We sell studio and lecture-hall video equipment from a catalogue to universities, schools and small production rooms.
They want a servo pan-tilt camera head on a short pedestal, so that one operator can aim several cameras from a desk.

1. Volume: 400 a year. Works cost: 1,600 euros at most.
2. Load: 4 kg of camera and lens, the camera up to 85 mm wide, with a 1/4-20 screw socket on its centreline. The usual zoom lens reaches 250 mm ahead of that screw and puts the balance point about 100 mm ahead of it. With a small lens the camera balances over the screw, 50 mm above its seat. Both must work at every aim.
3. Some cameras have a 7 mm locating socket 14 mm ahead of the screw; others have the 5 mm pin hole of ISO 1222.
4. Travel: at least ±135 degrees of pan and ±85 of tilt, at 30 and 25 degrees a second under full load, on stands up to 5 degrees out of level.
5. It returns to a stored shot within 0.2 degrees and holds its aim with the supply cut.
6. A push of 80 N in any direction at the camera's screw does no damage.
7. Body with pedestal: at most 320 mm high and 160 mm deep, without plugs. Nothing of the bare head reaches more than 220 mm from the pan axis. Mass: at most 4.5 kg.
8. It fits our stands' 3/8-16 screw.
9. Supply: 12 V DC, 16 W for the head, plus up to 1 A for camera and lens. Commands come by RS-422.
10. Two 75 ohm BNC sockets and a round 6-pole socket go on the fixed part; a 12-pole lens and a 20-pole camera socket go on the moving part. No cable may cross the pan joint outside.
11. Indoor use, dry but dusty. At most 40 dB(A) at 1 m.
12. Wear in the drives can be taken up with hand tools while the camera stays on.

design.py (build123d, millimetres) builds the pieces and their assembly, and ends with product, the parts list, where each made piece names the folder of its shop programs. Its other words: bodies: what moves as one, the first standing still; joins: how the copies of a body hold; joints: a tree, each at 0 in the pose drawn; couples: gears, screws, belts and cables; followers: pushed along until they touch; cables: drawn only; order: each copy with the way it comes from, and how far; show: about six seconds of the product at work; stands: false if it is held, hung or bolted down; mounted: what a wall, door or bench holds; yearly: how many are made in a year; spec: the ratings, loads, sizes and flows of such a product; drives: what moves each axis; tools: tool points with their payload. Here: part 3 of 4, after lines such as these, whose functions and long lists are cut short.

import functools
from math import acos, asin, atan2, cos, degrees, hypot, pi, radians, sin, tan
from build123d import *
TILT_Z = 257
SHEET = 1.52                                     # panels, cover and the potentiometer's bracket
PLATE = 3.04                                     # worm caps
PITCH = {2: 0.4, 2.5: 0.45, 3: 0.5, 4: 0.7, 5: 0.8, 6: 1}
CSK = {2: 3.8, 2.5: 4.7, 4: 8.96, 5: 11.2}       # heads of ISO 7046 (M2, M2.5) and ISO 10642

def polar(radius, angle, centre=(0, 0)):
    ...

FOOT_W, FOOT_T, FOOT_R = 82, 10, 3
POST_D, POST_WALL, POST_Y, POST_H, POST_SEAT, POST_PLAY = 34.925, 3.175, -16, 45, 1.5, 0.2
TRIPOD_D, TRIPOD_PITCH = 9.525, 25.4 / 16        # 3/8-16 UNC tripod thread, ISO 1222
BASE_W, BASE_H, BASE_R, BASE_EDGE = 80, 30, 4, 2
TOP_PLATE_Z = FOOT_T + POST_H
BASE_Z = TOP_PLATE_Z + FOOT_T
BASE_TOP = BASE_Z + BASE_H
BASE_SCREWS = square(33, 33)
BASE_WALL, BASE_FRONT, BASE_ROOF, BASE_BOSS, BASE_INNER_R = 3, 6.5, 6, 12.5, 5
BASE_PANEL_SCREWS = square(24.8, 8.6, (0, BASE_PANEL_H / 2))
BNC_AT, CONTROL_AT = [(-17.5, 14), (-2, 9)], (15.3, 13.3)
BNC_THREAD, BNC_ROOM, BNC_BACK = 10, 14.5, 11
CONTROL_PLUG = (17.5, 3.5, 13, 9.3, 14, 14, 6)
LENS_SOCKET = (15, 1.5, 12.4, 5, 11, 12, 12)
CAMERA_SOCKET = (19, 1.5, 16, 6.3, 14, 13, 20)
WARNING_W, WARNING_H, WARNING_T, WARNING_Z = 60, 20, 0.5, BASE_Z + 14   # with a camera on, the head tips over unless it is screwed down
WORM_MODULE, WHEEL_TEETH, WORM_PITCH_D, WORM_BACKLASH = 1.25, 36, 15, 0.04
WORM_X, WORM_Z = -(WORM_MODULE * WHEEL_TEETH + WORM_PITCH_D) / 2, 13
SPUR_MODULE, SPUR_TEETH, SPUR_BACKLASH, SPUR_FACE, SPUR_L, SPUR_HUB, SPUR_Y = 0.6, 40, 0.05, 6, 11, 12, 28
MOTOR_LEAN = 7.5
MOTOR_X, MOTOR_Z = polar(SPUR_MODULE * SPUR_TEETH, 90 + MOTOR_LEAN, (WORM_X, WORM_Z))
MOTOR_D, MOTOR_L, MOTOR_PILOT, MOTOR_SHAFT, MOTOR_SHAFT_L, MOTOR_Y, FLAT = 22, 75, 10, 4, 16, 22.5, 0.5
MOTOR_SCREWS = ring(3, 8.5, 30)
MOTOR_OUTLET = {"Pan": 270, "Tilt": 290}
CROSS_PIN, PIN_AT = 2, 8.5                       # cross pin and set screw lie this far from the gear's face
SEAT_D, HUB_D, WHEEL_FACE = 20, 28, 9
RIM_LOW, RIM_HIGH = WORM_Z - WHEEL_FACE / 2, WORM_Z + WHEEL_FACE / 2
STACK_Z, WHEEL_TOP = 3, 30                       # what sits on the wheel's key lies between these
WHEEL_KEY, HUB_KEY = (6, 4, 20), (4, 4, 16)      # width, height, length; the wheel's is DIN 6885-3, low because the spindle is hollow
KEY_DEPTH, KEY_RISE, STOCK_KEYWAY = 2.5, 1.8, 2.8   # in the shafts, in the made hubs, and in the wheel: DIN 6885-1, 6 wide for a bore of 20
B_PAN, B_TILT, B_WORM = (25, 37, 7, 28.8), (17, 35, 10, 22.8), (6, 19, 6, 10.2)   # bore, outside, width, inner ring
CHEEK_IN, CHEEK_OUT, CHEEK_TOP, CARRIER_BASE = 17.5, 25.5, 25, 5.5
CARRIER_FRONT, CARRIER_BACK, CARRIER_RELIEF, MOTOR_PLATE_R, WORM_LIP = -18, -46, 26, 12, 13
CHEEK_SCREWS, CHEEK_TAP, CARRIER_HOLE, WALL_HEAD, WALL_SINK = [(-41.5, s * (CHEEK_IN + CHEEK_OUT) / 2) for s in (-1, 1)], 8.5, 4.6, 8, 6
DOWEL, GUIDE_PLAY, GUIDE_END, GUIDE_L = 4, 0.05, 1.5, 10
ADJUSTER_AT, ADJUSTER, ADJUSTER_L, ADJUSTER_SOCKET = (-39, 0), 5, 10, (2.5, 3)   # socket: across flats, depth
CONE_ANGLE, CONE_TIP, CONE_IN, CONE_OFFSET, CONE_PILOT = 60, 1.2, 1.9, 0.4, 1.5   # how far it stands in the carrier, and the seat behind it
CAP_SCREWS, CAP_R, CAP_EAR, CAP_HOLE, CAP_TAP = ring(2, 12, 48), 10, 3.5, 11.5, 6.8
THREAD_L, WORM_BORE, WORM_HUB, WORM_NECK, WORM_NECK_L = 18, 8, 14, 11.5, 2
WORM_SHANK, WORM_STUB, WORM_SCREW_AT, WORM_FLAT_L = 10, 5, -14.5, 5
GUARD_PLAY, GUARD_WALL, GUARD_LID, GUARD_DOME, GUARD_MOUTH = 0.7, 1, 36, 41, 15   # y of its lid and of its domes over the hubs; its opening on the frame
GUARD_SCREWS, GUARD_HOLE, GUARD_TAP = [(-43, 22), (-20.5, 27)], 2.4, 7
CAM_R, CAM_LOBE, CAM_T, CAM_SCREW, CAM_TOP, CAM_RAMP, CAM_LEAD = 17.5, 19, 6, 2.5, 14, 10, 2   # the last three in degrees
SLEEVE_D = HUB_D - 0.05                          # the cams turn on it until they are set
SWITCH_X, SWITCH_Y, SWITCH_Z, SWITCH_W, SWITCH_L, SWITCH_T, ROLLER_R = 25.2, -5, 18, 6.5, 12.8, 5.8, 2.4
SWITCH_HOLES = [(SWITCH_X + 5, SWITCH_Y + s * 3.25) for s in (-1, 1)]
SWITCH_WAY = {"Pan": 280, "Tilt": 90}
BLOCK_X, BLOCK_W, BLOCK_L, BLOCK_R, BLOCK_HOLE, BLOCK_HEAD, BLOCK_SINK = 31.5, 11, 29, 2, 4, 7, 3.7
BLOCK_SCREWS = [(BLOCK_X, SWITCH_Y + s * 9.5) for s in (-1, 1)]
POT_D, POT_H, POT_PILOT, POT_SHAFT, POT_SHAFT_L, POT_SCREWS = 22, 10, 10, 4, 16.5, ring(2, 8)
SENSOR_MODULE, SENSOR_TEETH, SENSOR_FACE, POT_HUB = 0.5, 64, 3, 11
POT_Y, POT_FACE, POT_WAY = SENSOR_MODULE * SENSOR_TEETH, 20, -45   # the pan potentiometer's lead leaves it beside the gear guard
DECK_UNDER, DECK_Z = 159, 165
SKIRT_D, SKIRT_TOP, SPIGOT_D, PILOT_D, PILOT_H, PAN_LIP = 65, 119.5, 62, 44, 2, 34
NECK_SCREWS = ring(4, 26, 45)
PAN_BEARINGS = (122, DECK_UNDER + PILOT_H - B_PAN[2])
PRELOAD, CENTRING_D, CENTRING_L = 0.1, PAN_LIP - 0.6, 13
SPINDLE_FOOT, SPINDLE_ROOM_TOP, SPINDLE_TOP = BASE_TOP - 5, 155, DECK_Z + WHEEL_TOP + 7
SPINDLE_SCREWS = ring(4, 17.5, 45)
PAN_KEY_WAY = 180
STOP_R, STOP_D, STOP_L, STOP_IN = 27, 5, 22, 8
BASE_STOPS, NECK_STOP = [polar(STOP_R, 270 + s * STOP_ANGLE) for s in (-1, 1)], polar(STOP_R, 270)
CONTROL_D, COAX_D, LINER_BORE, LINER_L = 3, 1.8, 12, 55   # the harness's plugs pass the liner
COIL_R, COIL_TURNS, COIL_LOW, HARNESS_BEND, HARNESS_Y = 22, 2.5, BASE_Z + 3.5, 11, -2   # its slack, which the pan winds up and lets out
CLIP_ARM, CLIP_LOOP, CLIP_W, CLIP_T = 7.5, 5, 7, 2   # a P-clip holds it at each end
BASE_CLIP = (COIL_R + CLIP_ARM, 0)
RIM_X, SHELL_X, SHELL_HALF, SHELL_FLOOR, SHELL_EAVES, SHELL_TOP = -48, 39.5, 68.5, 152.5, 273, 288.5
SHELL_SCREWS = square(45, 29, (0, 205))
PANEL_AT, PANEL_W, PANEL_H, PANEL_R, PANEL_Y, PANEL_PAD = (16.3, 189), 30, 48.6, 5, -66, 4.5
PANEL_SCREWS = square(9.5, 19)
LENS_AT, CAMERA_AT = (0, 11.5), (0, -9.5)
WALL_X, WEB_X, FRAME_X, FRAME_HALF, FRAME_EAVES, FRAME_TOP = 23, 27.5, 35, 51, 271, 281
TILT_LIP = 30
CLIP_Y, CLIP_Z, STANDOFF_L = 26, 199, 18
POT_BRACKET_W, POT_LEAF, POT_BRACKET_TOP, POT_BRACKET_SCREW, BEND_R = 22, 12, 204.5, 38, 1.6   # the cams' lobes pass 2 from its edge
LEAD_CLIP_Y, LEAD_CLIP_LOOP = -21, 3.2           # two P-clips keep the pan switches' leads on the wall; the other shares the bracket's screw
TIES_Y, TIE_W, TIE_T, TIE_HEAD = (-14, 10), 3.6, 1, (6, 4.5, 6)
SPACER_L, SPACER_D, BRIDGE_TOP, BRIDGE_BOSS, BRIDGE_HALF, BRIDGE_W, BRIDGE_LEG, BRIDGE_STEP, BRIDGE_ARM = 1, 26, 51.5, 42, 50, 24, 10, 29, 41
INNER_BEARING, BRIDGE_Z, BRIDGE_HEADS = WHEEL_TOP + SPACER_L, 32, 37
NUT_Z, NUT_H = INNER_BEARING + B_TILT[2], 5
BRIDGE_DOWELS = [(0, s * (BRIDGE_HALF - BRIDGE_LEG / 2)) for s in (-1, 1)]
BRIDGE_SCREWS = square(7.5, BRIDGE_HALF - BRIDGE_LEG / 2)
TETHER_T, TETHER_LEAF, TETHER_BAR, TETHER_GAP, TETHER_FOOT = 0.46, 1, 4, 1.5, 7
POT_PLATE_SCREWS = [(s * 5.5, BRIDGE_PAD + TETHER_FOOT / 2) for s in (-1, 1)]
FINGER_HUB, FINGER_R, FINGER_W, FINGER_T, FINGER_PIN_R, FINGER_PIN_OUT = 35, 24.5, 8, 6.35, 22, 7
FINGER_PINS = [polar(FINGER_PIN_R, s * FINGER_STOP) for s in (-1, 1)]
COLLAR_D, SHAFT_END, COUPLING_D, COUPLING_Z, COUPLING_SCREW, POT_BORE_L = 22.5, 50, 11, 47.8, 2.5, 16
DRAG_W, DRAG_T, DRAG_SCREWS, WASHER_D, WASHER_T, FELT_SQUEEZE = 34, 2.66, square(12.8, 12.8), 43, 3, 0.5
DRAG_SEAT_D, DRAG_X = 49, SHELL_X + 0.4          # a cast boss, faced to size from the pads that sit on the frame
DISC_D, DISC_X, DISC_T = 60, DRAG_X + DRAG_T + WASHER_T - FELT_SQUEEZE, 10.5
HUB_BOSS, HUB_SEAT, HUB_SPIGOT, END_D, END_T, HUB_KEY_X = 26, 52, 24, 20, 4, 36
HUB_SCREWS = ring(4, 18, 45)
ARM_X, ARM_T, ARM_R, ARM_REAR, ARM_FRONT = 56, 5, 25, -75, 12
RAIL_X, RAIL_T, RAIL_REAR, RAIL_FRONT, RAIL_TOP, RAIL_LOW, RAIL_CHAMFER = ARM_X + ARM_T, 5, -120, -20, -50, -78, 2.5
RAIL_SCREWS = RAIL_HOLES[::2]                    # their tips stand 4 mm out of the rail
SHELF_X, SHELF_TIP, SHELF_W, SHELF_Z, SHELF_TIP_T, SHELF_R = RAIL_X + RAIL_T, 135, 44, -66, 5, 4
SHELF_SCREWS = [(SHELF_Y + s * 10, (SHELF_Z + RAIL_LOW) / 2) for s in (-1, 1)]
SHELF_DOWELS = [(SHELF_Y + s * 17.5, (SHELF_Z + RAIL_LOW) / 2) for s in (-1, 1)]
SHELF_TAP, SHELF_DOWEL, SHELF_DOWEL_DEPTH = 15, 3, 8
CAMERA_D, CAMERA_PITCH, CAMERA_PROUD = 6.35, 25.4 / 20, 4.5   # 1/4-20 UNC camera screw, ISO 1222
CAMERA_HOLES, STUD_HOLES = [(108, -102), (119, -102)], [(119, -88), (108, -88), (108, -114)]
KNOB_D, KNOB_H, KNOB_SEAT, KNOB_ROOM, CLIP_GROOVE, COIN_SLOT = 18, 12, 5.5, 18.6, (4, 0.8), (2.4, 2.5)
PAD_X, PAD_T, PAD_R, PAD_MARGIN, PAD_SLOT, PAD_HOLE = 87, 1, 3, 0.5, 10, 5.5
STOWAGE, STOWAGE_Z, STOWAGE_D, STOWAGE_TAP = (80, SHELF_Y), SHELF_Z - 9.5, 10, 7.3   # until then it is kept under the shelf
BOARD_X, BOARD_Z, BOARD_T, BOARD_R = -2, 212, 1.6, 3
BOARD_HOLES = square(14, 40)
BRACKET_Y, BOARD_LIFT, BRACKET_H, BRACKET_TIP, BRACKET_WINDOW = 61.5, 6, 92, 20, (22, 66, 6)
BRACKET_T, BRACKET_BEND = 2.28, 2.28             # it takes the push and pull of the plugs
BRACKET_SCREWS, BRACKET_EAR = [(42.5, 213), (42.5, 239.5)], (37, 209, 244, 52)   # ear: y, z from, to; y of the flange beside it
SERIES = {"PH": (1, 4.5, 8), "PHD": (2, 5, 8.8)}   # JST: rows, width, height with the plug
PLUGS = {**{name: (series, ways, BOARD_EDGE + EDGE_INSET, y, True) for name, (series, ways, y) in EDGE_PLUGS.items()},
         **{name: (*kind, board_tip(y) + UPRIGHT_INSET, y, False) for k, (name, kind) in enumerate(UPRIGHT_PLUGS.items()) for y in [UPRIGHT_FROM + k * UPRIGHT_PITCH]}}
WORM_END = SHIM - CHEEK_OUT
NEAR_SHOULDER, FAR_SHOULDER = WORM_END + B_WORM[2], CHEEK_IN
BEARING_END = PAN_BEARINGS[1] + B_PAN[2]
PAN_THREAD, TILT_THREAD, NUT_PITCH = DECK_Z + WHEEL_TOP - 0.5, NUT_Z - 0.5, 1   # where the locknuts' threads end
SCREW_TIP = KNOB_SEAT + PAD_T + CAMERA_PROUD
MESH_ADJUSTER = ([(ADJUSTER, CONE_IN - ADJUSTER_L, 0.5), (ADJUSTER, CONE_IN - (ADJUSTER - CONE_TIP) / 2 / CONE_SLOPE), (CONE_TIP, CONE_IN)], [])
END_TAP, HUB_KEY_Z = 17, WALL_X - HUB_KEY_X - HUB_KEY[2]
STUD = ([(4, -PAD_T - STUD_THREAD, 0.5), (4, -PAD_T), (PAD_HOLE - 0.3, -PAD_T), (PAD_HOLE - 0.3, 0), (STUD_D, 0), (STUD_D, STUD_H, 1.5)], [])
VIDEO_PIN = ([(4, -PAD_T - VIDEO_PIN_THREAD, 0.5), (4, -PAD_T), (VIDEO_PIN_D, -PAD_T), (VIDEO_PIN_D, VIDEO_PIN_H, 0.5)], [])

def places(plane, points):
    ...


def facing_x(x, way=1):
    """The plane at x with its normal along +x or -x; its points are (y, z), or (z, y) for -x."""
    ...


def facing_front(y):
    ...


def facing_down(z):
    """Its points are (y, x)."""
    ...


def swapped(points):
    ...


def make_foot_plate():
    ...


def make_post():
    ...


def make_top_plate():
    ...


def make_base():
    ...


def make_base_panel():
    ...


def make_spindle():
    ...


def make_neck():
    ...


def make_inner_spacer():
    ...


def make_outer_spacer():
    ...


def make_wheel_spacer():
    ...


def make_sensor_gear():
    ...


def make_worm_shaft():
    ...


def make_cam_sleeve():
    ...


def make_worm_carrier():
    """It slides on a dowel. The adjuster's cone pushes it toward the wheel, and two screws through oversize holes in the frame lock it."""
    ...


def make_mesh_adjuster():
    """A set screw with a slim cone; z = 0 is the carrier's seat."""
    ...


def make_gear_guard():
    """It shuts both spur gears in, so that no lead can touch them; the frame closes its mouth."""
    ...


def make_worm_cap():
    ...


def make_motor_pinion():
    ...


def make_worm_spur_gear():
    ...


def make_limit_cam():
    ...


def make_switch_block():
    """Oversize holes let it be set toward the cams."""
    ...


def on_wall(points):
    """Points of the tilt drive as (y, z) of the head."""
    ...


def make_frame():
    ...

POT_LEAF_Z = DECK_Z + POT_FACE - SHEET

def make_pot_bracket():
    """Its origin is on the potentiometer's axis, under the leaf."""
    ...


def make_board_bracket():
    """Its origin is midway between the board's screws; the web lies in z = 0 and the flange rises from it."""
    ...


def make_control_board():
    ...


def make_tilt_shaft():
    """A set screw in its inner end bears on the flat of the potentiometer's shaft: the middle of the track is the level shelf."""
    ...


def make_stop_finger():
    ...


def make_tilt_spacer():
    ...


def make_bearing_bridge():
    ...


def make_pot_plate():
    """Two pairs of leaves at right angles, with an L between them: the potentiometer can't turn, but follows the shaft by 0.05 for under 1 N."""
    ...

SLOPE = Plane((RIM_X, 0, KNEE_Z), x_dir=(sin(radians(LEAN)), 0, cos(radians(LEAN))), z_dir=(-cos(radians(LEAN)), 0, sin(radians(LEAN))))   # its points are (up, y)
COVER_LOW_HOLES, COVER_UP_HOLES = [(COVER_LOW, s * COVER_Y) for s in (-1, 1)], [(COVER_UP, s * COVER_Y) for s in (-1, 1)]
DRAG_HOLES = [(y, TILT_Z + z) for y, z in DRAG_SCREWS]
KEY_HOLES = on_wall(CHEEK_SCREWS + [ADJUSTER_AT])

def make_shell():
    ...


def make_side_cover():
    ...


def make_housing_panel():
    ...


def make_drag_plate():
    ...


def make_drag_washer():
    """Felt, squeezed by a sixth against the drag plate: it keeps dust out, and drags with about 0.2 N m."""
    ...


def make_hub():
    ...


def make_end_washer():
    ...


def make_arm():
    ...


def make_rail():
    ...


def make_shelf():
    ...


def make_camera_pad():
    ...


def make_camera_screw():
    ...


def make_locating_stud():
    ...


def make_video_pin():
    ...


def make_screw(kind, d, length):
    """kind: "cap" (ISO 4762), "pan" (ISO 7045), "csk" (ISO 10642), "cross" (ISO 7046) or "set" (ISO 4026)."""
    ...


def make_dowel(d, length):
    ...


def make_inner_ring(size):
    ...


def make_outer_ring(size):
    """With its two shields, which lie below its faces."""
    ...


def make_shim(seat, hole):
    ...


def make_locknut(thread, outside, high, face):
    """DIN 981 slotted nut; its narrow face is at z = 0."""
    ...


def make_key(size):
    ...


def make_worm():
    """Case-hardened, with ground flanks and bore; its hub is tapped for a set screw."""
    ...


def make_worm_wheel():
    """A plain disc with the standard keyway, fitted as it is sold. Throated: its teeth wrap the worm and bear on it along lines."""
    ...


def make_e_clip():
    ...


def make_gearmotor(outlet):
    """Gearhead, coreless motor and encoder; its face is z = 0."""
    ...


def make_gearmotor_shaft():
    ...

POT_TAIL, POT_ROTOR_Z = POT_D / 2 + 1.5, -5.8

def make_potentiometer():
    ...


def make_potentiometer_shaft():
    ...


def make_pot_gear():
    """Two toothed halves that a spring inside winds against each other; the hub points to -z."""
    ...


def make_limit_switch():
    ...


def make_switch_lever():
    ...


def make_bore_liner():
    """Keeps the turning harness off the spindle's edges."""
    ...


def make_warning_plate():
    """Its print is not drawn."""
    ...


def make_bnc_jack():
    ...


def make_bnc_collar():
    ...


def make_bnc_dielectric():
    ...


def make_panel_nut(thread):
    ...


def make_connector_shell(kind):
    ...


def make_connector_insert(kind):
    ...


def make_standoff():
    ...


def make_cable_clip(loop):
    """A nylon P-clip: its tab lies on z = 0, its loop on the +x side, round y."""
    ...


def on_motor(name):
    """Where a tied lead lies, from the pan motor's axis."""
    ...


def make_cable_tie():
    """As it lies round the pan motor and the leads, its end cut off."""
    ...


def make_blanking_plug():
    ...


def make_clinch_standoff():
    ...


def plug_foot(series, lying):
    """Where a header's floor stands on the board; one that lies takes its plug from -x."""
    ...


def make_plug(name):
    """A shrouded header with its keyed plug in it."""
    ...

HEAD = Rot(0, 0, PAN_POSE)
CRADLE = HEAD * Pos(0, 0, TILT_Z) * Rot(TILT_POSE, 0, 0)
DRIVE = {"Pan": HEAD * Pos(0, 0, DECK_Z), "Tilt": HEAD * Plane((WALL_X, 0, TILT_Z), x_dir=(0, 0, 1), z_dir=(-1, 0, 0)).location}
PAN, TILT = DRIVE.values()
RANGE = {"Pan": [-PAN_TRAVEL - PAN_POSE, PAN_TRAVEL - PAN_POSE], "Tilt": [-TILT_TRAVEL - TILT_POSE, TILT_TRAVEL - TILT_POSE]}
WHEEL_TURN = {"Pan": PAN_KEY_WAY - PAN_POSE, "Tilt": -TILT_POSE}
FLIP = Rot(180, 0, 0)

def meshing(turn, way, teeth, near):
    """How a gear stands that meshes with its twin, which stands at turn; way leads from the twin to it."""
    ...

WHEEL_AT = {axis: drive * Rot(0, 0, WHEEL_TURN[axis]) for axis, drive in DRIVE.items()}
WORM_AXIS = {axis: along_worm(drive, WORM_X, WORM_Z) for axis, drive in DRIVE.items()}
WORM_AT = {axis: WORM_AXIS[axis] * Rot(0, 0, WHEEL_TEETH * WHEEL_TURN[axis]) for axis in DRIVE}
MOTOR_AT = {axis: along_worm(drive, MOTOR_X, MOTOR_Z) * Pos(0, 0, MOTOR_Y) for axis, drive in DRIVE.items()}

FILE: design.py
ROTOR_AT = {axis: MOTOR_AT[axis] * Rot(0, 0, meshing(WHEEL_TEETH * WHEEL_TURN[axis], 270 - MOTOR_LEAN, SPUR_TEETH, 266)) for axis in DRIVE}
SWITCHES_AT = {axis: drive * Rot(0, 0, SWITCH_WAY[axis]) for axis, drive in DRIVE.items()}
LEVELS = [(axis, end, k) for axis in DRIVE for k, end in enumerate(RANGE[axis])]
CAM_AT = [SWITCHES_AT[axis] * Pos(0, 0, RIM_HIGH + k * CAM_T) * Rot(0, 0, end + (CAM_TOP + CAM_LEAD) * (1 if end > 0 else -1)) for axis, end, k in LEVELS]
SWITCH_AT = [SWITCHES_AT[axis] * Pos(0, 0, SWITCH_Z + k * SWITCH_T) for axis, _, k in LEVELS]
PAN_POT_AXIS = PAN * Pos(0, POT_Y, POT_FACE) * FLIP
POT_AT = {"Pan": PAN_POT_AXIS * Rot(0, 0, -POT_WAY), "Tilt": TILT * Pos(0, 0, BRIDGE_TOP + TETHER_T) * FLIP * Rot(0, 0, 90)}
POT_ROTOR = PAN_POT_AXIS * Rot(0, 0, -meshing(WHEEL_TURN["Pan"], 90, SENSOR_TEETH, 90))
SPINDLE_AT = Rot(0, 0, PAN_KEY_WAY)
BASE_FACE = Pos(0, 0, BASE_Z) * facing_front(-BASE_W / 2).location
PANEL_FACE = HEAD * facing_front(PANEL_Y - SHEET).location * Pos(*PANEL_AT)
BNC_PLACES = [BASE_FACE * Pos(*at) for at in BNC_AT]
CONTROL_PLACE, LENS_PLACE, CAMERA_PLACE = BASE_FACE * Pos(*CONTROL_AT), PANEL_FACE * Pos(*LENS_AT), PANEL_FACE * Pos(*CAMERA_AT)
BEHIND = Pos(0, 0, -SHEET)
BRACKET_AT = HEAD * facing_front(BRACKET_Y).location * Pos(BOARD_X, BOARD_Z)
PLUG_AT = {name: BRACKET_AT * Pos(x, y, BOARD_LIFT + BOARD_T) for name, (_, _, x, y, _) in PLUGS.items()}
STANDOFF_AT = TILT * Pos(CLIP_Z - TILT_Z, CLIP_Y, SHEET)
CLIP_AT = [STANDOFF_AT * Pos(0, 0, STANDOFF_L), Pos(*BASE_CLIP, BASE_TOP - BASE_ROOF) * Rot(0, 180, 0)]
LEAD_CLIP_AT = [TILT * Pos(CLIP_Z - TILT_Z, y, z) for y, z in ((LEAD_CLIP_Y, 0), (POT_BRACKET_SCREW, SHEET))]
TIE_AT = [PAN * facing_front(y).location * Pos(MOTOR_X, MOTOR_Z) for y in TIES_Y]
HUB_AT = CRADLE * facing_x(0).location * Rot(0, 0, 90)
CAMERA_SCREW_AT = CRADLE * Pos(*CAMERA_HOLES[1], SHELF_Z - KNOB_SEAT)
SET_SCREW = Rot(0, 90, 0)


def put(frame, plane, points):
    return [frame * place for place in places(plane, points)]


def level(z):
    return Plane.XY.offset(z)


if __name__ == "__main__":
    wheel, worm, carrier, cap, pinion, spur = make_worm_wheel(), make_worm(), make_worm_carrier(), make_worm_cap(), make_motor_pinion(), make_worm_spur_gear()
    cam, block, switch, lever, key, worm_shaft = make_limit_cam(), make_switch_block(), make_limit_switch(), make_switch_lever(), make_key(WHEEL_KEY), make_worm_shaft()
    pot, pot_shaft, motor_shaft, clinch = make_potentiometer(), make_potentiometer_shaft(), make_gearmotor_shaft(), make_clinch_standoff()
    sleeve, adjuster, guard, tie = make_cam_sleeve(), make_mesh_adjuster(), make_gear_guard(), make_cable_tie()
    cable_clip, lead_clip, blank = make_cable_clip(CLIP_LOOP), make_cable_clip(LEAD_CLIP_LOOP), make_blanking_plug()
    jack, collar, dielectric = make_bnc_jack(), make_bnc_collar(), make_bnc_dielectric()
    worm_bearings = [Pos(0, 0, z) for z in (WORM_END, FAR_SHOULDER)]
    tilt_bearings = [TILT * Pos(0, 0, z) for z in (-B_TILT[2], INNER_BEARING)]
    assembly = Compound(children=[
        Location() * make_foot_plate(),  # Foot plate-1
        Pos(0, POST_Y, FOOT_T) * make_post(),  # Post-1
        Pos(0, 0, TOP_PLATE_Z) * make_top_plate(),  # Top plate-1
        Pos(0, 0, BASE_Z) * make_base(),  # Base-1
        *[place * make_screw("pan", 6, 40) for place in places(level(BASE_TOP), BASE_SCREWS)],  # Base screw
        BASE_FACE * BEHIND * make_base_panel(),  # Base panel-1
        facing_x(BASE_W / 2).location * Pos(0, WARNING_Z) * make_warning_plate(),  # Warning plate-1
        *[place * jack for place in BNC_PLACES],  # BNC jack
        *[place * collar for place in BNC_PLACES],  # BNC collar
        *[place * dielectric for place in BNC_PLACES],  # BNC dielectric
        *[place * BEHIND * make_panel_nut(BNC_THREAD) for place in BNC_PLACES],  # BNC nut
        CONTROL_PLACE * make_connector_shell(CONTROL_PLUG),  # Control connector-1
        CONTROL_PLACE * make_connector_insert(CONTROL_PLUG),  # Control insert-1
        *[place * BEHIND * make_panel_nut(CONTROL_PLUG[4]) for place in (CONTROL_PLACE, CAMERA_PLACE)],  # Connector nut
        *[BASE_FACE * Pos(*at) * make_screw("cross", 2.5, 6) for at in BASE_PANEL_SCREWS],  # Panel screw
        SPINDLE_AT * make_spindle(),  # Spindle-1
        *[place * make_screw("cap", 4, 12) for place in places(facing_down(BASE_TOP - BASE_ROOF), SPINDLE_SCREWS)],  # Spindle screw
        Pos(0, 0, SPINDLE_TOP - LINER_L) * make_bore_liner(),  # Bore liner-1
        *[place * make_dowel(STOP_D, STOP_L) for place in places(level(BASE_TOP - BASE_ROOF), BASE_STOPS)],  # Pan stop pin
        HEAD * Pos(*NECK_STOP, SKIRT_TOP + STOP_IN - STOP_L) * make_dowel(STOP_D, STOP_L),  # Pan stop pin-3
        HEAD * make_neck(),  # Neck-1
        *[Pos(0, 0, z) * make_inner_ring(B_PAN) for z in (PAN_BEARINGS[0], PAN_BEARINGS[1] - PRELOAD)],  # Pan inner ring
        *[Pos(0, 0, z) * make_outer_ring(B_PAN) for z in PAN_BEARINGS],  # Pan outer ring
        Pos(0, 0, PAN_BEARINGS[0] + B_PAN[2]) * make_inner_spacer(),  # Inner spacer-1
        Pos(0, 0, PAN_BEARINGS[0] + B_PAN[2]) * make_outer_spacer(),  # Outer spacer-1
        HEAD * make_frame(),  # Frame-1
        *[place * make_screw("cap", 4, 45) for place in put(HEAD, facing_down(SKIRT_TOP), NECK_SCREWS)],  # Neck screw
        Pos(0, 0, BEARING_END - PRELOAD) * make_wheel_spacer(),  # Wheel spacer-1
        *[place * Pos(SEAT_D / 2 - KEY_DEPTH, 0, STACK_Z) * key for place in WHEEL_AT.values()],  # Key
        WHEEL_AT["Tilt"] * Pos(B_TILT[0] / 2 - KEY_DEPTH, 0, HUB_KEY_Z) * make_key(HUB_KEY),  # Hub key-1
        WHEEL_AT["Pan"] * Pos(0, 0, STACK_Z) * make_sensor_gear(),  # Sensor gear-1
        PAN * Pos(0, 0, WHEEL_TOP) * make_locknut(SEAT_D, 32, 6, 26),  # Pan locknut-1
        *[place * wheel for place in WHEEL_AT.values()],  # Worm wheel
        *[place * Pos(0, 0, RIM_HIGH) * sleeve for place in WHEEL_AT.values()],  # Cam sleeve
        *[place * cam for place in CAM_AT],  # Limit cam
        *[place * Pos(SLEEVE_D / 2 + 5, 0, CAM_T / 2) * SET_SCREW * make_screw("set", CAM_SCREW, 5) for place in CAM_AT],  # Cam screw
        *[place * carrier for place in DRIVE.values()],  # Worm carrier
        *[place * Pos(WORM_X, 0, -5) * make_dowel(DOWEL, 8) for place in DRIVE.values()],  # Guide dowel
        *[place * make_screw("cap", 4, 12) for place in put(HEAD, facing_down(DECK_UNDER), swapped(CHEEK_SCREWS)) + put(HEAD, facing_x(FRAME_X - WALL_SINK), on_wall(CHEEK_SCREWS))],  # Cheek screw
        *[place * Pos(*ADJUSTER_AT) * adjuster for place in DRIVE.values()],  # Mesh adjuster
        *[place * worm_shaft for place in WORM_AT.values()],  # Worm shaft
        *[place * worm for place in WORM_AT.values()],  # Worm
        *[place * Pos(WORM_BORE / 2 - FLAT + 4, 0, WORM_SCREW_AT) * SET_SCREW * make_screw("set", 3, 4) for place in WORM_AT.values()],  # Worm screw
        *[place * at * make_inner_ring(B_WORM) for place in WORM_AXIS.values() for at in worm_bearings],  # Worm inner ring
        *[place * at * make_outer_ring(B_WORM) for place in WORM_AXIS.values() for at in worm_bearings],  # Worm outer ring
        *[place * Pos(0, 0, -CHEEK_OUT) * make_shim(B_WORM[1], WORM_LIP) for place in WORM_AXIS.values()],  # Worm shim
        *[place * Pos(0, 0, -CHEEK_OUT - PLATE) * cap for place in WORM_AXIS.values()],  # Worm cap
        *[place * Pos(*at, -CHEEK_OUT - PLATE) * FLIP * make_screw("cap", 2.5, 8) for place in WORM_AXIS.values() for at in CAP_SCREWS],  # Cap screw
        *[place * Pos(0, 0, SPUR_Y) * spur for place in WORM_AT.values()],  # Worm spur gear
        *[place * Pos(-SPUR_HUB / 2, 0, SPUR_Y + PIN_AT) * SET_SCREW * make_dowel(CROSS_PIN, SPUR_HUB) for place in WORM_AT.values()],  # Cross pin
        MOTOR_AT["Pan"] * make_gearmotor(MOTOR_OUTLET["Pan"]),  # Pan gearmotor-1
        ROTOR_AT["Pan"] * motor_shaft,  # Pan gearmotor shaft-1
        MOTOR_AT["Tilt"] * make_gearmotor(MOTOR_OUTLET["Tilt"]),  # Tilt gearmotor-1
        ROTOR_AT["Tilt"] * motor_shaft,  # Tilt gearmotor shaft-1
        *[place * make_screw("cap", 2, 6) for motor in MOTOR_AT.values() for place in put(motor, level(CHEEK_OUT - MOTOR_Y), MOTOR_SCREWS)],  # Motor screw
        *[place * Pos(0, 0, SPUR_Y - MOTOR_Y) * pinion for place in ROTOR_AT.values()],  # Motor pinion
        *[place * Pos(MOTOR_SHAFT / 2 - FLAT + 4, 0, SPUR_Y - MOTOR_Y + PIN_AT) * SET_SCREW * make_screw("set", 3, 4) for place in ROTOR_AT.values()],  # Set screw
        *[place * guard for place in DRIVE.values()],  # Gear guard
        *[place * FLIP * make_screw("pan", 2, 16) for drive in DRIVE.values() for place in put(drive, facing_front(GUARD_LID), GUARD_SCREWS)],  # Guard screw
        *[place * block for place in SWITCHES_AT.values()],  # Switch block
        *[place * make_screw("cap", 3, 20) for at in SWITCHES_AT.values() for place in put(at, level(SWITCH_Z - BLOCK_SINK), BLOCK_SCREWS)],  # Block screw
        *[place * switch for place in SWITCH_AT],  # Limit switch
        *[place * lever for place in SWITCH_AT],  # Switch lever
        *[place * make_screw("pan", 2, 16) for at in SWITCHES_AT.values() for place in put(at, level(SWITCH_Z + 2 * SWITCH_T), SWITCH_HOLES)],  # Switch screw
        HEAD * Pos(0, POT_Y, POT_LEAF_Z) * make_pot_bracket(),  # Pot bracket-1
        *[place * pot for place in POT_AT.values()],  # Potentiometer
        *[place * pot_shaft for place in (POT_ROTOR, WHEEL_AT["Tilt"] * Pos(0, 0, BRIDGE_TOP + TETHER_T) * FLIP)],  # Potentiometer shaft
        *[place * make_screw("cross", 2, 5) for place in put(POT_AT["Pan"], level(SHEET), POT_SCREWS)],  # Pot screw
        *[place * make_screw("pan", 2, 4) for place in put(POT_AT["Tilt"], level(TETHER_T), POT_SCREWS)],  # Tether screw
        POT_ROTOR * Pos(0, 0, POT_FACE - STACK_Z) * make_pot_gear(),  # Pot gear-1
        POT_ROTOR * Pos(POT_SHAFT / 2 - FLAT + 4, 0, POT_FACE - STACK_Z - SENSOR_FACE - 2.8) * SET_SCREW * make_screw("set", 3, 4),  # Set screw-3
        WHEEL_AT["Tilt"] * make_tilt_shaft(),  # Tilt shaft-1
        *[place * make_inner_ring(B_TILT) for place in tilt_bearings],  # Tilt inner ring
        *[place * make_outer_ring(B_TILT) for place in tilt_bearings],  # Tilt outer ring
        WHEEL_AT["Tilt"] * Pos(0, 0, RIM_LOW - FINGER_T) * make_stop_finger(),  # Stop finger-1
        *[place * make_dowel(DOWEL, 16) for place in put(TILT, level(FINGER_PIN_OUT - 16), FINGER_PINS)],  # Tilt stop pin
        TILT * Pos(0, 0, WHEEL_TOP) * make_tilt_spacer(),  # Tilt spacer-1
        TILT * Pos(0, 0, NUT_Z) * make_locknut(B_TILT[0], 28, NUT_H, 24),  # Tilt locknut-1
        WHEEL_AT["Tilt"] * Pos(POT_SHAFT / 2 - FLAT + 4, 0, COUPLING_Z) * SET_SCREW * make_screw("set", COUPLING_SCREW, 4),  # Coupling screw-1
        TILT * Pos(0, 0, NUT_Z) * make_shim(B_TILT[1], TILT_LIP),  # Tilt shim-1
        TILT * make_bearing_bridge(),  # Bearing bridge-1
        *[place * make_dowel(DOWEL, 16) for place in put(TILT, level(-8), BRIDGE_DOWELS)],  # Bridge dowel

        *[place * make_screw("cap", 4, 45) for place in put(TILT, level(BRIDGE_HEADS), BRIDGE_SCREWS)],  # Bridge screw
        TILT * Pos(0, 0, BRIDGE_TOP) * make_pot_plate(),  # Pot plate-1
        *[place * make_screw("pan", 3, 6) for place in put(TILT, level(BRIDGE_TOP + TETHER_T), POT_PLATE_SCREWS)],  # Bracket screw
        STANDOFF_AT * make_standoff(),  # Standoff-1
        *[place * cable_clip for place in CLIP_AT],  # Cable clip
        *[place * Pos(0, 0, CLIP_T) * make_screw("pan", 3, 6) for place in CLIP_AT],  # Bracket screw
        *[place * lead_clip for place in LEAD_CLIP_AT],  # Lead clip
        *[place * Pos(0, 0, CLIP_T) * make_screw("pan", 3, 8) for place in LEAD_CLIP_AT],  # Clip screw
        *[place * make_screw("pan", 3, 8) for place in put(HEAD, facing_x(WALL_X - BRACKET_T, -1), swapped(BRACKET_SCREWS))],  # Clip screw
        *[place * tie for place in TIE_AT],  # Cable tie
        BRACKET_AT * make_board_bracket(),  # Board bracket-1
        *[BRACKET_AT * Pos(*at) * clinch for at in BOARD_HOLES],  # Clinch standoff
        BRACKET_AT * Pos(0, 0, BOARD_LIFT) * make_control_board(),  # Control board-1
        *[place * make_screw("pan", 3, 6) for place in put(BRACKET_AT, level(BOARD_LIFT + BOARD_T), BOARD_HOLES)],  # Board screw
        PLUG_AT["J1"] * make_plug("J1"),  # Supply plug-1
        PLUG_AT["J2"] * make_plug("J2"),  # Lens plug-1
        PLUG_AT["J3"] * make_plug("J3"),  # Camera plug-1
        *[PLUG_AT[name] * make_plug(name) for name in ("J4", "J5")],  # Six-way plug
        PLUG_AT["J6"] * make_plug("J6"),  # Three-way edge plug-1
        PLUG_AT["J7"] * make_plug("J7"),  # Three-way plug-1
        *[PLUG_AT[name] * make_plug(name) for name in ("J8", "J10")],  # Four-way edge plug
        PLUG_AT["J9"] * make_plug("J9"),  # Four-way plug-1
        HEAD * make_shell(),  # Shell-1
        *[place * make_screw("csk", 4, 12) for place in put(HEAD, facing_x(SHELL_X), SHELL_SCREWS)],  # Shell screw
        *[place * blank for place in put(HEAD, facing_x(SHELL_X), KEY_HOLES)],  # Blanking plug
        PANEL_FACE * BEHIND * make_housing_panel(),  # Housing panel-1
        *[PANEL_FACE * Pos(*at) * make_screw("cross", 2.5, 6) for at in PANEL_SCREWS],  # Panel screw
        LENS_PLACE * make_connector_shell(LENS_SOCKET),  # Lens connector-1
        LENS_PLACE * make_connector_insert(LENS_SOCKET),  # Lens insert-1
        LENS_PLACE * BEHIND * make_panel_nut(LENS_SOCKET[4]),  # Lens nut-1
        CAMERA_PLACE * make_connector_shell(CAMERA_SOCKET),  # Camera connector-1
        CAMERA_PLACE * make_connector_insert(CAMERA_SOCKET),  # Camera insert-1
        HEAD * make_side_cover(),  # Side cover-1
        *[place * make_screw("cross", 2.5, 8) for place in put(HEAD, facing_x(RIM_X - SHEET, -1), COVER_LOW_HOLES) + put(HEAD, SLOPE.offset(SHEET), COVER_UP_HOLES)],  # Cover screw
        HEAD * facing_x(DRAG_X).location * Pos(0, TILT_Z) * make_drag_plate(),  # Drag plate-1
        *[place * make_screw("cross", 2.5, 6) for place in put(HEAD, facing_x(DRAG_X + DRAG_T), DRAG_HOLES)],  # Panel screw
        HUB_AT * make_hub(),  # Hub-1
        HUB_AT * Pos(0, 0, DISC_X - WASHER_T) * make_drag_washer(),  # Drag washer-1
        HUB_AT * Pos(0, 0, ARM_X) * make_end_washer(),  # End washer-1
        HUB_AT * Pos(0, 0, ARM_X + END_T) * make_screw("csk", 5, 16),  # Hub screw-1
        CRADLE * facing_x(ARM_X).location * make_arm(),  # Arm-1
        *[place * make_screw("csk", 4, 12) for place in put(CRADLE, facing_x(RAIL_X), HUB_SCREWS)],  # Arm screw
        CRADLE * facing_x(RAIL_X).location * make_rail(),  # Rail-1
        *[place * make_screw("csk", 4, 14) for place in put(CRADLE, facing_x(ARM_X, -1), swapped(RAIL_SCREWS))],  # Rail screw
        CRADLE * make_shelf(),  # Shelf-1
        *[place * make_screw("csk", 4, 16) for place in put(CRADLE, facing_x(RAIL_X, -1), swapped(SHELF_SCREWS))],  # Shelf screw
        *[place * make_dowel(SHELF_DOWEL, 10) for place in put(CRADLE, facing_x(RAIL_X + 1), SHELF_DOWELS)],  # Shelf dowel
        CRADLE * Pos(0, 0, SHELF_Z) * make_camera_pad(),  # Camera pad-1
        CAMERA_SCREW_AT * make_camera_screw(),  # Camera screw-1
        CAMERA_SCREW_AT * Pos(0, 0, KNOB_SEAT + 0.1) * make_e_clip(),  # E-clip-1
        CRADLE * Pos(*STUD_HOLES[0], SHELF_Z + PAD_T) * make_locating_stud(),  # Locating stud-1
        CRADLE * Pos(*STOWAGE, STOWAGE_Z - PAD_T) * FLIP * make_video_pin(),  # Video pin-1
    ])

# ---------------------------------------------------------------- the product
def spot(frame, *point):
    return [round(v, 3) for v in (frame * Pos(*point)).position]


def way(frame, *direction):
    return [round(v, 5) for v in (frame * Pos(*direction)).position - frame.position]


def copies(name, *numbers):
    return [f"{name}-{n}" for n in numbers]


def ones(*names):
    return [f"{name}-1" for name in names]


def fit(names, frame, *direction, travel=30):
    return {"put": [names] if isinstance(names, str) else names, "from": way(frame, *direction), "travel": travel}


def fit_along(name, frame, *moves):
    return {"put": [name], "path": [way(frame, *move) for move in moves]}


def first(name):
    return {"put": [name]}


def bent(corners, radius):
    """Points and headings along straight runs that are bent to this radius at each corner."""
    corners = [Vector(c) for c in corners]
    legs = [(b - a).normalized() for a, b in zip(corners, corners[1:])]
    path = [(corners[0], legs[0])]
    for corner, before, after in zip(corners[1:], legs, legs[1:]):
        cut = radius * tan(radians(before.get_angle(after) / 2))
        path += [(corner - before * cut, before), (corner + after * cut, after)]
    return path + [(corners[-1], legs[-1])]


def beside(path, offset):
    """The path of a lead that keeps its place in a bundle; offset: where it lies at the start."""
    shifted = [(path[0][0] + offset, path[0][1])]
    for (_, before), (at, after) in zip(path, path[1:]):
        if before.cross(after).length > 1e-6:
            offset = offset.rotate(Axis((0, 0, 0), before.cross(after)), before.get_angle(after))
        shifted.append((at + offset, after))
    return shifted


def run(body, frame, path):
    kept = [p for p, q in zip(path, path[1:]) if (p[0] - q[0]).length > 1.5 or p is path[0]] + path[-1:]
    return [[body, spot(frame, *at), way(frame, *heading)] for at, heading in kept]


def straight(place, point, heading, length, frame=HEAD):
    """The straight stretch with which a lead leaves its terminal."""
    return [(frame.inverse() * place * Pos(Vector(point) + Vector(heading) * along)).position for along in (0, length)]


def plugged(name, length, shift=0.0):
    series, _, _, _, lying = PLUGS[name]
    return straight(PLUG_AT[name] * plug_foot(series, lying), (shift, 0, SERIES[series][2]), HIGH, length)[::-1]


def lead(d, finish, start, corners, end):
    return {"d": d, "finish": finish, "through": run("head", HEAD, bent(start + corners + end, CABLE_BEND * d))}


def motor_tail(axis, length):
    return straight(MOTOR_AT[axis] * Rot(0, 0, MOTOR_OUTLET[axis]), (MOTOR_D / 2 + 1, 0, 3 - MOTOR_L), RIGHT, length)


def switch_tail(k, length):
    return straight(SWITCH_AT[k], (SWITCH_X + 3, SWITCH_Y + SWITCH_L / 2, SWITCH_T / 2), REAR, length)


def pot_tail(axis, length):
    return straight(POT_AT[axis], (-POT_TAIL, 0, -POT_H / 2 - 1), LEFT, length)


def socket_tail(place, back, length, frame=HEAD):
    return straight(place, (0, 0, -back), LOW, length, frame)


def tied(name, before, after):
    """Two corners of a lead, between which it lies straight under both ties; they stand so far before the first tie and after the second."""
    x, z = on_motor(name)
    return [(MOTOR_X + x, y, DECK_Z + MOTOR_Z + z) for y in (TIES_Y[0] - before, TIES_Y[1] + after)]


def clipped(side, before, after):
    """The corners of a pan switch's lead, which lies on one side in both of the wall's clips."""
    front, rear = (straight(place, (CLIP_ARM, 0, (LEAD_CLIP_LOOP + CLIP_T + side * (LEAD_CLIP_LOOP - 1.6)) / 2), REAR, 0)[0] for place in LEAD_CLIP_AT)
    return [front + Vector(FRONT) * before, front + Vector(REAR) * CLIP_W, rear + Vector(FRONT) * CLIP_W, rear + Vector(REAR) * after]


def harness_spine():
    """From the base's clip down the coil, up the spindle and through the head's clip."""
    low, high = [(place * Pos(CLIP_ARM, 0, (CLIP_LOOP + CLIP_T) / 2)).position for place in (CLIP_AT[1], HEAD.inverse() * CLIP_AT[0])]
    steps, centre = round(8 * COIL_TURNS), (0, HARNESS_Y + HARNESS_BEND)
    fall = (low.Z - COIL_LOW) / steps
    coil = [(Vector(*polar(COIL_R, 45 * k, centre), low.Z - k * fall), Vector(*polar(COIL_R * pi / 4, 45 * k + 90), -fall * (0 < k < steps)).normalized()) for k in range(steps + 1)]
    rise = bent([coil[-1][0], (-COIL_R, HARNESS_Y, COIL_LOW), (0, HARNESS_Y, COIL_LOW), (0, HARNESS_Y, BASE_TOP)], HARNESS_BEND)
    top = bent([(0, HARNESS_Y, SPINDLE_TOP - LINER_L), (0, HARNESS_Y, high.Z), (0, CLIP_Y + CLIP_W / 2, high.Z)], HARNESS_BEND)
    return [(low + Vector(0, -CLIP_W / 2, 0), Vector(REAR))] + coil + rise[2:], top


def harness_lead(d, finish, angle, start, below, above, end):
    """angle: where it lies in the base's clip. below and above: how far it runs straight beyond a clip, and its corners from there to its terminal."""
    fixed, turning = harness_spine()
    x, z = polar((CLIP_LOOP - d) / 2, angle)
    coil = beside(fixed, Vector(x, 0, z))
    top = beside(turning, coil[-1][0] - fixed[-1][0])
    (first_point, _), (last_point, _) = coil[0], top[-1]
    from_panel = bent(start + below[1] + [first_point + Vector(FRONT) * below[0], first_point], CABLE_BEND * d)
    to_board = bent([last_point, last_point + Vector(REAR) * above[0]] + above[1] + end, CABLE_BEND * d)
    return {"d": d, "finish": finish, "through": run("base", WORLD, from_panel + coil[1:]) + run("head", HEAD, top + to_board[1:])}


CABLE_BEND = 3.2                                 # radius, in diameters
WORLD, LOW, HIGH = Location(), (0, 0, -1), (0, 0, 1)
LEFT, RIGHT, FRONT, REAR = (-1, 0, 0), (1, 0, 0), (0, -1, 0), (0, 1, 0)
IVORY, GREY, NICKEL, STEEL = "#e6e3e1 paint", "#bdb6bb paint", "nickel", "zinc steel"
ALUMINIUM, SHEET_ALUMINIUM, CAST_ALUMINIUM = "aluminium 6061-T6", "aluminium 5052-H32", "aluminium A356"
FREE_STEEL, STAINLESS = "free-cutting steel 11SMnPb30", "stainless steel 303"
GEARHEAD = {"Pan": 28, "Tilt": 35}
MADE = {
    "Foot plate": (ALUMINIUM, "#dfdedb paint"), "Post": (ALUMINIUM, "#dfdedb paint"), "Top plate": (ALUMINIUM, "#dfdedb paint"),
    "Base": (ALUMINIUM, IVORY), "Base panel": (SHEET_ALUMINIUM, IVORY), "Spindle": (FREE_STEEL, "blackened steel"),
    "Neck": (ALUMINIUM, IVORY), "Inner spacer": (ALUMINIUM, "aluminium"), "Outer spacer": (ALUMINIUM, "aluminium"), "Wheel spacer": (ALUMINIUM, "aluminium"),
    "Frame": (CAST_ALUMINIUM, "aluminium"), "Sensor gear": ("brass C360", "brass"),
    "Worm shaft": (STAINLESS, "stainless steel"), "Worm carrier": (ALUMINIUM, "aluminium"), "Worm cap": ("stainless steel 304", "stainless steel"),
    "Motor pinion": ("brass C360", "brass"), "Worm spur gear": ("acetal (POM)", "white plastic"), "Limit cam": ("acetal (POM)", "black plastic"),
    "Switch block": (ALUMINIUM, "aluminium"), "Pot bracket": (SHEET_ALUMINIUM, "aluminium"), "Pot plate": ("stainless spring steel 301", "stainless steel"),
    "Board bracket": (SHEET_ALUMINIUM, "aluminium"), "Control board": ("FR4", "green"), "Tilt shaft": (STAINLESS, "stainless steel"),
    "Stop finger": ("stainless steel 304", "stainless steel"), "Tilt spacer": (ALUMINIUM, "aluminium"), "Bearing bridge": (ALUMINIUM, "aluminium"),
    "Shell": (CAST_ALUMINIUM, IVORY), "Side cover": (SHEET_ALUMINIUM, IVORY), "Housing panel": (SHEET_ALUMINIUM, IVORY),
    "Drag plate": (ALUMINIUM, "black anodised"), "Drag washer": ("felt", "#8a4426 felt"), "Hub": (ALUMINIUM, "polished aluminium"), "End washer": (STAINLESS, "stainless steel"),
    "Arm": (ALUMINIUM, GREY), "Rail": (ALUMINIUM, GREY), "Shelf": (ALUMINIUM, GREY), "Camera pad": ("rubber", "#ead8c4 rubber"),
    "Camera screw": (STAINLESS, "stainless steel"), "Locating stud": (STAINLESS, "stainless steel"), "Video pin": (STAINLESS, "stainless steel"),
    "Mesh adjuster": (STAINLESS, "stainless steel"), "Cam sleeve": (ALUMINIUM, "aluminium"), "Gear guard": ("PA12", "white plastic")}
STANDARD = {
    "Base screw": "ISO7045 M6x40", "Spindle screw": "ISO4762 M4x12", "Neck screw": "ISO4762 M4x45", "Bridge screw": "ISO4762 M4x45", "Cheek screw": "ISO4762 M4x12",
    "Coupling screw": "ISO4026 M2.5x4", "Worm screw": "ISO4026 M3x4", "Guard screw": "ISO7045 M2x16", "Tether screw": "ISO7045 M2x4", "Clip screw": "ISO7045 M3x8",
    "Cap screw": "ISO4762 M2.5x8", "Motor screw": "ISO4762 M2x6", "Block screw": "ISO4762 M3x20", "Switch screw": "ISO7045 M2x16", "Bracket screw": "ISO7045 M3x6",
    "Board screw": "ISO7045 M3x6", "Shell screw": "ISO10642 M4x12", "Arm screw": "ISO10642 M4x12", "Rail screw": "ISO10642 M4x14", "Shelf screw": "ISO10642 M4x16",
    "Hub screw": "ISO10642 M5x16", "Set screw": "ISO4026 M3x4", "Cam screw": "ISO4026 M2.5x5", "Pan stop pin": "ISO2338 5x22", "Tilt stop pin": "ISO2338 4x16", "Bridge dowel": "ISO2338 4x16",
    "Guide dowel": "ISO2338 4x8", "Shelf dowel": "ISO2338 3x10", "Cross pin": "ISO2338 2x12", "E-clip": "DIN6799 4", "Clinch standoff": "STANDOFF M3x6",
    "Pan inner ring": "BEARING 6805", "Pan outer ring": "BEARING 6805", "Tilt inner ring": "BEARING 6003", "Tilt outer ring": "BEARING 6003"}


def thread(male, d, pitch, start, end, at=(0, 0)):
    return {"male": male, "d": d, "pitch": pitch, "from": [*at, start], "to": [*at, end]}


def bought(name, finish, material, grams, *threads):
    return {"bought": name, "finish": finish, "material": material, "grams": grams, **({"threads": list(threads)} if threads else {})}


def cross_screw(d, length, finish):
    return bought(f"ISO 7046 countersunk cross-recess screw M{d}x{length}", finish, "steel", round(0.007 * d * d * length, 2), thread(True, d, PITCH[d], (d - CSK[d]) / 2, -length))


def connector(part, name, kind, grams):
    return {f"{part} connector": bought(name, NICKEL, "brass", grams, thread(True, kind[4], 0.75, 0, -8)), f"{part} insert": bought(name, "black plastic", "PBT", 2)}


def panel_nut(d):
    return bought(f"connector panel nut M{d}x0.75", NICKEL, "brass", 1.2, thread(False, d, 0.75, 0, -2.4))


def gearmotor(axis):
    name = f"coreless DC motor 22 mm, 12 V 16 W, 30 mN m, with planetary gearhead {GEARHEAD[axis]}:1 and encoder"
    return {f"{axis} gearmotor": bought(name, "blackened steel", "steel", 140, *[thread(False, 2, 0.4, 0, -4, at) for at in MOTOR_SCREWS]),
            f"{axis} gearmotor shaft": bought(name, "steel", "steel", 2)}


def plug(name):
    series, ways, _, _, lying = PLUGS[name]
    return bought(f"JST {series} {ways}-way {'side' if lying else 'top'}-entry header with keyed plug, {3 if series == 'PHD' else 2} A", "white plastic", "PA6", round(0.15 * ways, 2))


BNC, POT, SWITCH = "insulated BNC panel jack 75 ohm", "conductive-plastic potentiometer 22 mm, 5 kohm, 340 degrees", "microswitch with roller lever, 1 A 30 V, with leads"
WORM_BEARING = "angular-contact ball bearing 726, 6 x 19 x 6, 25 degrees, sealed, 1 kN static"   # two face to face take a worm's thrust: 380 N at stall
PLUG_PIECES = {"J1": "Supply plug", "J2": "Lens plug", "J3": "Camera plug", "J4": "Six-way plug", "J5": "Six-way plug", "J6": "Three-way edge plug", "J7": "Three-way plug",
               "J8": "Four-way edge plug", "J9": "Four-way plug", "J10": "Four-way edge plug"}
PIECES = {
    **{name: {"folder": name.lower().replace(" ", "_"), "material": material, "finish": finish} for name, (material, finish) in MADE.items()},
    **{name: {"bought": standard} for name, standard in STANDARD.items()},
    "Panel screw": cross_screw(2.5, 6, NICKEL), "Cover screw": cross_screw(2.5, 8, NICKEL), "Pot screw": cross_screw(2, 5, STEEL),
    "BNC jack": bought(BNC, NICKEL, "brass", 7), "BNC collar": bought(BNC, "#e8d2a8 plastic", "PA6", 0.5, thread(True, BNC_THREAD, 0.75, 0, -7)),
    "BNC dielectric": bought(BNC, "white plastic", "PTFE", 0.3), "BNC nut": panel_nut(BNC_THREAD), "Connector nut": panel_nut(CONTROL_PLUG[4]), "Lens nut": panel_nut(LENS_SOCKET[4]),
    **connector("Control", "round 6-pole panel connector, 12 V 4 A supply and RS-422", CONTROL_PLUG, 11),
    **connector("Lens", "round 12-pole push-pull panel socket, HR10A-10 size, 2 A", LENS_SOCKET, 5),
    **connector("Camera", "round 20-pole push-pull panel socket, HR10A-13 size, 2 A", CAMERA_SOCKET, 7.5),
    **gearmotor("Pan"), **gearmotor("Tilt"),
    "Worm": bought("worm of a matched stock pair, module 1.25, one start, right hand, case-hardened, flanks ground, bore 8, hub with M3 hole", "steel", "case-hardening steel 16MnCr5", 24,
                   {"male": False, "d": 3, "pitch": 0.5, "from": [WORM_HUB / 2, 0, WORM_SCREW_AT], "to": [WORM_BORE / 2, 0, WORM_SCREW_AT]}),
    "Worm wheel": bought("throated worm wheel of a matched stock pair, module 1.25, 36 teeth, centres 30, 15 N m, 9 wide without hub, bore 20 with keyway 6 x 2.8", "bronze", "aluminium bronze", 88),
    "Worm inner ring": bought(WORM_BEARING, "steel", "bearing steel 100Cr6", 2), "Worm outer ring": bought(WORM_BEARING, "steel", "bearing steel 100Cr6", 6),
    "Potentiometer": bought(POT, "#2a4f9a plastic", "PBT", 14, *[thread(False, 2, 0.4, 0, -4.5, at) for at in POT_SCREWS]), "Potentiometer shaft": bought(POT, "steel", "stainless steel", 2),
    "Pot gear": bought("split anti-backlash spur gear, module 0.5, 64 teeth, bore 4", "brass", "brass", 21,
                       {"male": False, "d": 3, "pitch": 0.5, "from": [POT_HUB / 2, 0, -SENSOR_FACE - 2.8], "to": [POT_SHAFT / 2, 0, -SENSOR_FACE - 2.8]}),
    "Limit switch": bought(SWITCH, "black plastic", "PBT", 0.7), "Switch lever": bought(SWITCH, "stainless steel", "stainless steel", 0.2),
    "Key": bought("parallel key DIN 6885-3 A 6x4x20", "steel", "steel C45", 3.5), "Hub key": bought("parallel key DIN 6885 A 4x4x16", "steel", "steel C45", 1.9),
    "Pan locknut": bought("locknut DIN 981 KM4, M20x1", "blackened steel", "steel", 19, thread(False, SEAT_D, 1, 0, 6)),
    "Tilt locknut": bought("locknut DIN 981 KM3, M17x1", "blackened steel", "steel", 13, thread(False, B_TILT[0], 1, 0, 5)),
    "Standoff": bought("hexagon standoff M3x18, male and female", NICKEL, "brass", 4, thread(True, 3, 0.5, 0, -6), thread(False, 3, 0.5, STANDOFF_L, STANDOFF_L - 7)),
    "Bore liner": bought("nylon tube 13 x 12, 55 long", "white plastic", "PA12", 1.1),
    "Cable clip": bought("nylon P-clip 5 mm", "white plastic", "PA6", 0.5), "Lead clip": bought("nylon P-clip 3.2 mm", "white plastic", "PA6", 0.3),
    "Cable tie": {**bought("releasable nylon cable tie 3.6 x 140", "black plastic", "PA6", 0.5), "flexible": True},
    "Blanking plug": bought("silicone rubber blanking plug for a 6 mm hole", "#e6e3e1 rubber", "silicone rubber", 0.15),
    "Warning plate": bought("self-adhesive aluminium plate 60 x 20 x 0.5, printed: Screw head down before fitting camera", "#f2c200 paint", SHEET_ALUMINIUM, 1.6),
    "Worm shim": bought("bearing shim ring 13 x 19 x 0.5", "steel", "steel", 0.6), "Tilt shim": bought("bearing shim ring 30 x 35 x 0.5", "steel", "steel", 1),
    **{piece: plug(name) for name, piece in PLUG_PIECES.items()}}
PIECES["Spindle"]["threads"] = [thread(True, SEAT_D, NUT_PITCH, SPINDLE_TOP, PAN_THREAD)]
PIECES["Tilt shaft"]["threads"] = [thread(True, B_TILT[0], NUT_PITCH, NUT_Z + NUT_H, TILT_THREAD)]
PIECES["Mesh adjuster"]["threads"] = [thread(True, ADJUSTER, PITCH[ADJUSTER], MESH_ADJUSTER[0][1][1], CONE_IN - ADJUSTER_L)]
PIECES["Frame"]["threads"] = [thread(False, ADJUSTER, PITCH[ADJUSTER], DECK_UNDER, DECK_Z, ADJUSTER_AT),
                              {"male": False, "d": ADJUSTER, "pitch": PITCH[ADJUSTER], "from": [FRAME_X, *KEY_HOLES[-1]], "to": [WALL_X, *KEY_HOLES[-1]]}]
PIECES["Foot plate"]["threads"] = [thread(False, TRIPOD_D, TRIPOD_PITCH, 0, FOOT_T, (0, POST_Y))]
PIECES["Camera screw"]["threads"] = [thread(True, CAMERA_D, CAMERA_PITCH, SCREW_TIP, KNOB_SEAT + PAD_T)]
PIECES["Locating stud"]["threads"] = [thread(True, 4, 0.7, STUD[0][0][1], -PAD_T)]
PIECES["Video pin"]["threads"] = [thread(True, 4, 0.7, VIDEO_PIN[0][0][1], -PAD_T)]
PIECES["Shelf"]["threads"] = [thread(False, 4, 0.7, SHELF_Z, SHELF_Z - 6, STUD_HOLES[0]), thread(False, 4, 0.7, STOWAGE_Z, STOWAGE_Z + 6, STOWAGE)]
BOARD_PLUGS = ones(*dict.fromkeys(PLUG_PIECES.values())) + ["Six-way plug-2", "Four-way edge plug-2"]
AXES = [(1, "Pan", "pan"), (2, "Tilt", "tilt")]


def pair(name, n):
    return copies(name, 2 * n - 1, 2 * n)


def bearing(kind, n):
    return [f"{kind} inner ring-{n}", f"{kind} outer ring-{n}"]


def cam_steps(n, axis):
    return {"group": f"cams {n}", "steps": [first(f"Cam sleeve-{n}")] + [
        step for k in (2 * n - 1, 2 * n) for step in (fit(f"Limit cam-{k}", DRIVE[axis], *HIGH), fit(f"Cam screw-{k}", CAM_AT[k - 1], *RIGHT, travel=10))]}


def carrier_steps(n, axis):
    drive = DRIVE[axis]
    return {"group": f"carrier {n}", "steps": [
        first(f"Worm carrier-{n}"),
        {"group": f"worm {n}", "steps": [
            first(f"Worm shaft-{n}"), fit(f"Worm-{n}", drive, *FRONT, travel=40), fit(f"Worm screw-{n}", WORM_AT[axis], *RIGHT, travel=10),
            fit(bearing("Worm", 2 * n - 1), drive, *FRONT), fit(bearing("Worm", 2 * n), drive, *REAR)]},
        fit(f"@worm {n}", drive, *FRONT, travel=70), fit(f"Worm shim-{n}", drive, *FRONT), fit(f"Worm cap-{n}", drive, *FRONT), fit(pair("Cap screw", n), drive, *FRONT),
        fit(f"Worm spur gear-{n}", drive, *REAR), fit(f"Cross pin-{n}", WORM_AT[axis], 1 if axis == "Pan" else -1, 0, 0, travel=15)]}


def lock_steps(n, axis):
    return [fit(pair("Cheek screw", n), DRIVE[axis], *LOW, travel=20), fit(f"Mesh adjuster-{n}", DRIVE[axis], *LOW, travel=20)]


def motor_steps(n, axis):
    drive = DRIVE[axis]
    return [fit(ones(f"{axis} gearmotor", f"{axis} gearmotor shaft"), drive, *FRONT, travel=70),
            fit(copies("Motor screw", 3 * n - 2, 3 * n - 1, 3 * n), drive, *REAR, travel=15), fit(f"Motor pinion-{n}", drive, *REAR, travel=15),
            fit(f"Set screw-{n}", ROTOR_AT[axis], *RIGHT, travel=10), fit(f"Gear guard-{n}", drive, *REAR, travel=20), fit(pair("Guard screw", n), drive, *REAR, travel=20)]


def switch_steps(n, axis):
    drive = DRIVE[axis]
    return [fit(f"Switch block-{n}", drive, *HIGH), fit(pair("Block screw", n), drive, *HIGH),
            *[fit([f"Limit switch-{k}", f"Switch lever-{k}"], SWITCHES_AT[axis], *RIGHT, travel=15) for k in (2 * n - 1, 2 * n)], fit(pair("Switch screw", n), drive, *HIGH)]


def pot_steps(n, axis, plate, screw):
    return [first(plate), fit([f"Potentiometer-{n}", f"Potentiometer shaft-{n}"], POT_AT[axis], *LOW), fit(copies(screw, 1, 2), POT_AT[axis], *HIGH)]


# Screws and both locknuts get medium threadlocker, and the teeth grease; neither is drawn
# Each worm's shim and the tilt shim are chosen, and the cams, switch blocks and potentiometers set, as they go in. A carrier goes in when its wheel
#   runs in both bearings. The mesh is set last, under power and load, and again after wear: with the lock screws just snug the adjuster is turned in,
#   then they are tightened. The side cover opens on those of pan; with the lens turned down the arm leaves the key holes of tilt free.
# The harness is made up and tested on the base's panel; its two plugs go in by the joined windows and up the spindle, one after the other.
# The board is fitted and plugged, and the head tried, before the shell goes on.
# The housing panel's two leads pass between the motors, and are tied to the pan motor with the motors' own; their slack lies beyond the ties, over the guards.
# Service: the side cover opens on all plugs. Release the ties, pull J2 and J3 and take off the housing's panel with its leads, whose plugs pass its windows;
#   without the hub screw the cradle comes off with its hub; then four screws free the shell, and the rest lies open while both joints stay in their bearings.
ORDER = [
    first("Foot plate-1"), fit("Post-1", WORLD, *HIGH), fit("Top plate-1", WORLD, *HIGH),
    {"group": "base", "steps": [
        first("Base-1"), fit(copies("Pan stop pin", 1, 2), WORLD, *HIGH), fit("Spindle-1", WORLD, *HIGH), fit(copies("Spindle screw", 1, 2, 3, 4), WORLD, *LOW, travel=40),
        fit("Bore liner-1", WORLD, *HIGH, travel=60),
        {"group": "base panel", "steps": [
            first("Base panel-1"), *[fit([f"BNC jack-{n}", f"BNC collar-{n}", f"BNC dielectric-{n}"], WORLD, *FRONT) for n in (1, 2)],
            fit(ones("Control connector", "Control insert"), WORLD, *FRONT), fit(copies("BNC nut", 1, 2) + ["Connector nut-1"], WORLD, *REAR)]},
        fit("@base panel", WORLD, *FRONT), fit(copies("Panel screw", 1, 2, 3, 4), WORLD, *FRONT), fit("Cable clip-2", WORLD, *LOW), fit("Bracket screw-4", WORLD, *LOW),
        fit("Warning plate-1", WORLD, *RIGHT, travel=10)]},
    fit("@base", WORLD, *HIGH), fit(copies("Base screw", 1, 2, 3, 4), WORLD, *HIGH, travel=50),
    {"group": "neck", "steps": [
        first("Neck-1"), fit("Pan stop pin-3", HEAD, *LOW), fit(bearing("Pan", 1), HEAD, *HIGH, travel=50), fit("Outer spacer-1", HEAD, *HIGH, travel=40),
        fit("Inner spacer-1", HEAD, *HIGH, travel=40), fit(bearing("Pan", 2), HEAD, *HIGH),
        {"group": "frame", "steps": [first("Frame-1"), fit("Guide dowel-1", HEAD, *HIGH), fit(["Guide dowel-2"] + copies("Tilt stop pin", 1, 2) + copies("Bridge dowel", 1, 2), HEAD, *LEFT)]},
        fit("@frame", HEAD, *HIGH), fit(copies("Neck screw", 1, 2, 3, 4), HEAD, *LOW, travel=75)]},
    fit("@neck", WORLD, *HIGH, travel=115), fit("Wheel spacer-1", WORLD, *HIGH, travel=50), fit("Key-1", WHEEL_AT["Pan"], *RIGHT, travel=15), fit("Sensor gear-1", WORLD, *HIGH, travel=45),
    fit_along("Worm wheel-1", HEAD, (0, 0, 29), (-80, 0, 0)), cam_steps(1, "Pan"), fit("@cams 1", WORLD, *HIGH, travel=25), fit("Pan locknut-1", WORLD, *HIGH, travel=15), *switch_steps(1, "Pan"),
    {"group": "pan sensor", "steps": [*pot_steps(1, "Pan", "Pot bracket-1", "Pot screw"), fit("Pot gear-1", HEAD, *LOW), fit("Set screw-3", POT_ROTOR, *RIGHT, travel=10)]},
    fit("@pan sensor", HEAD, *REAR, travel=45), fit("Standoff-1", HEAD, *LEFT),
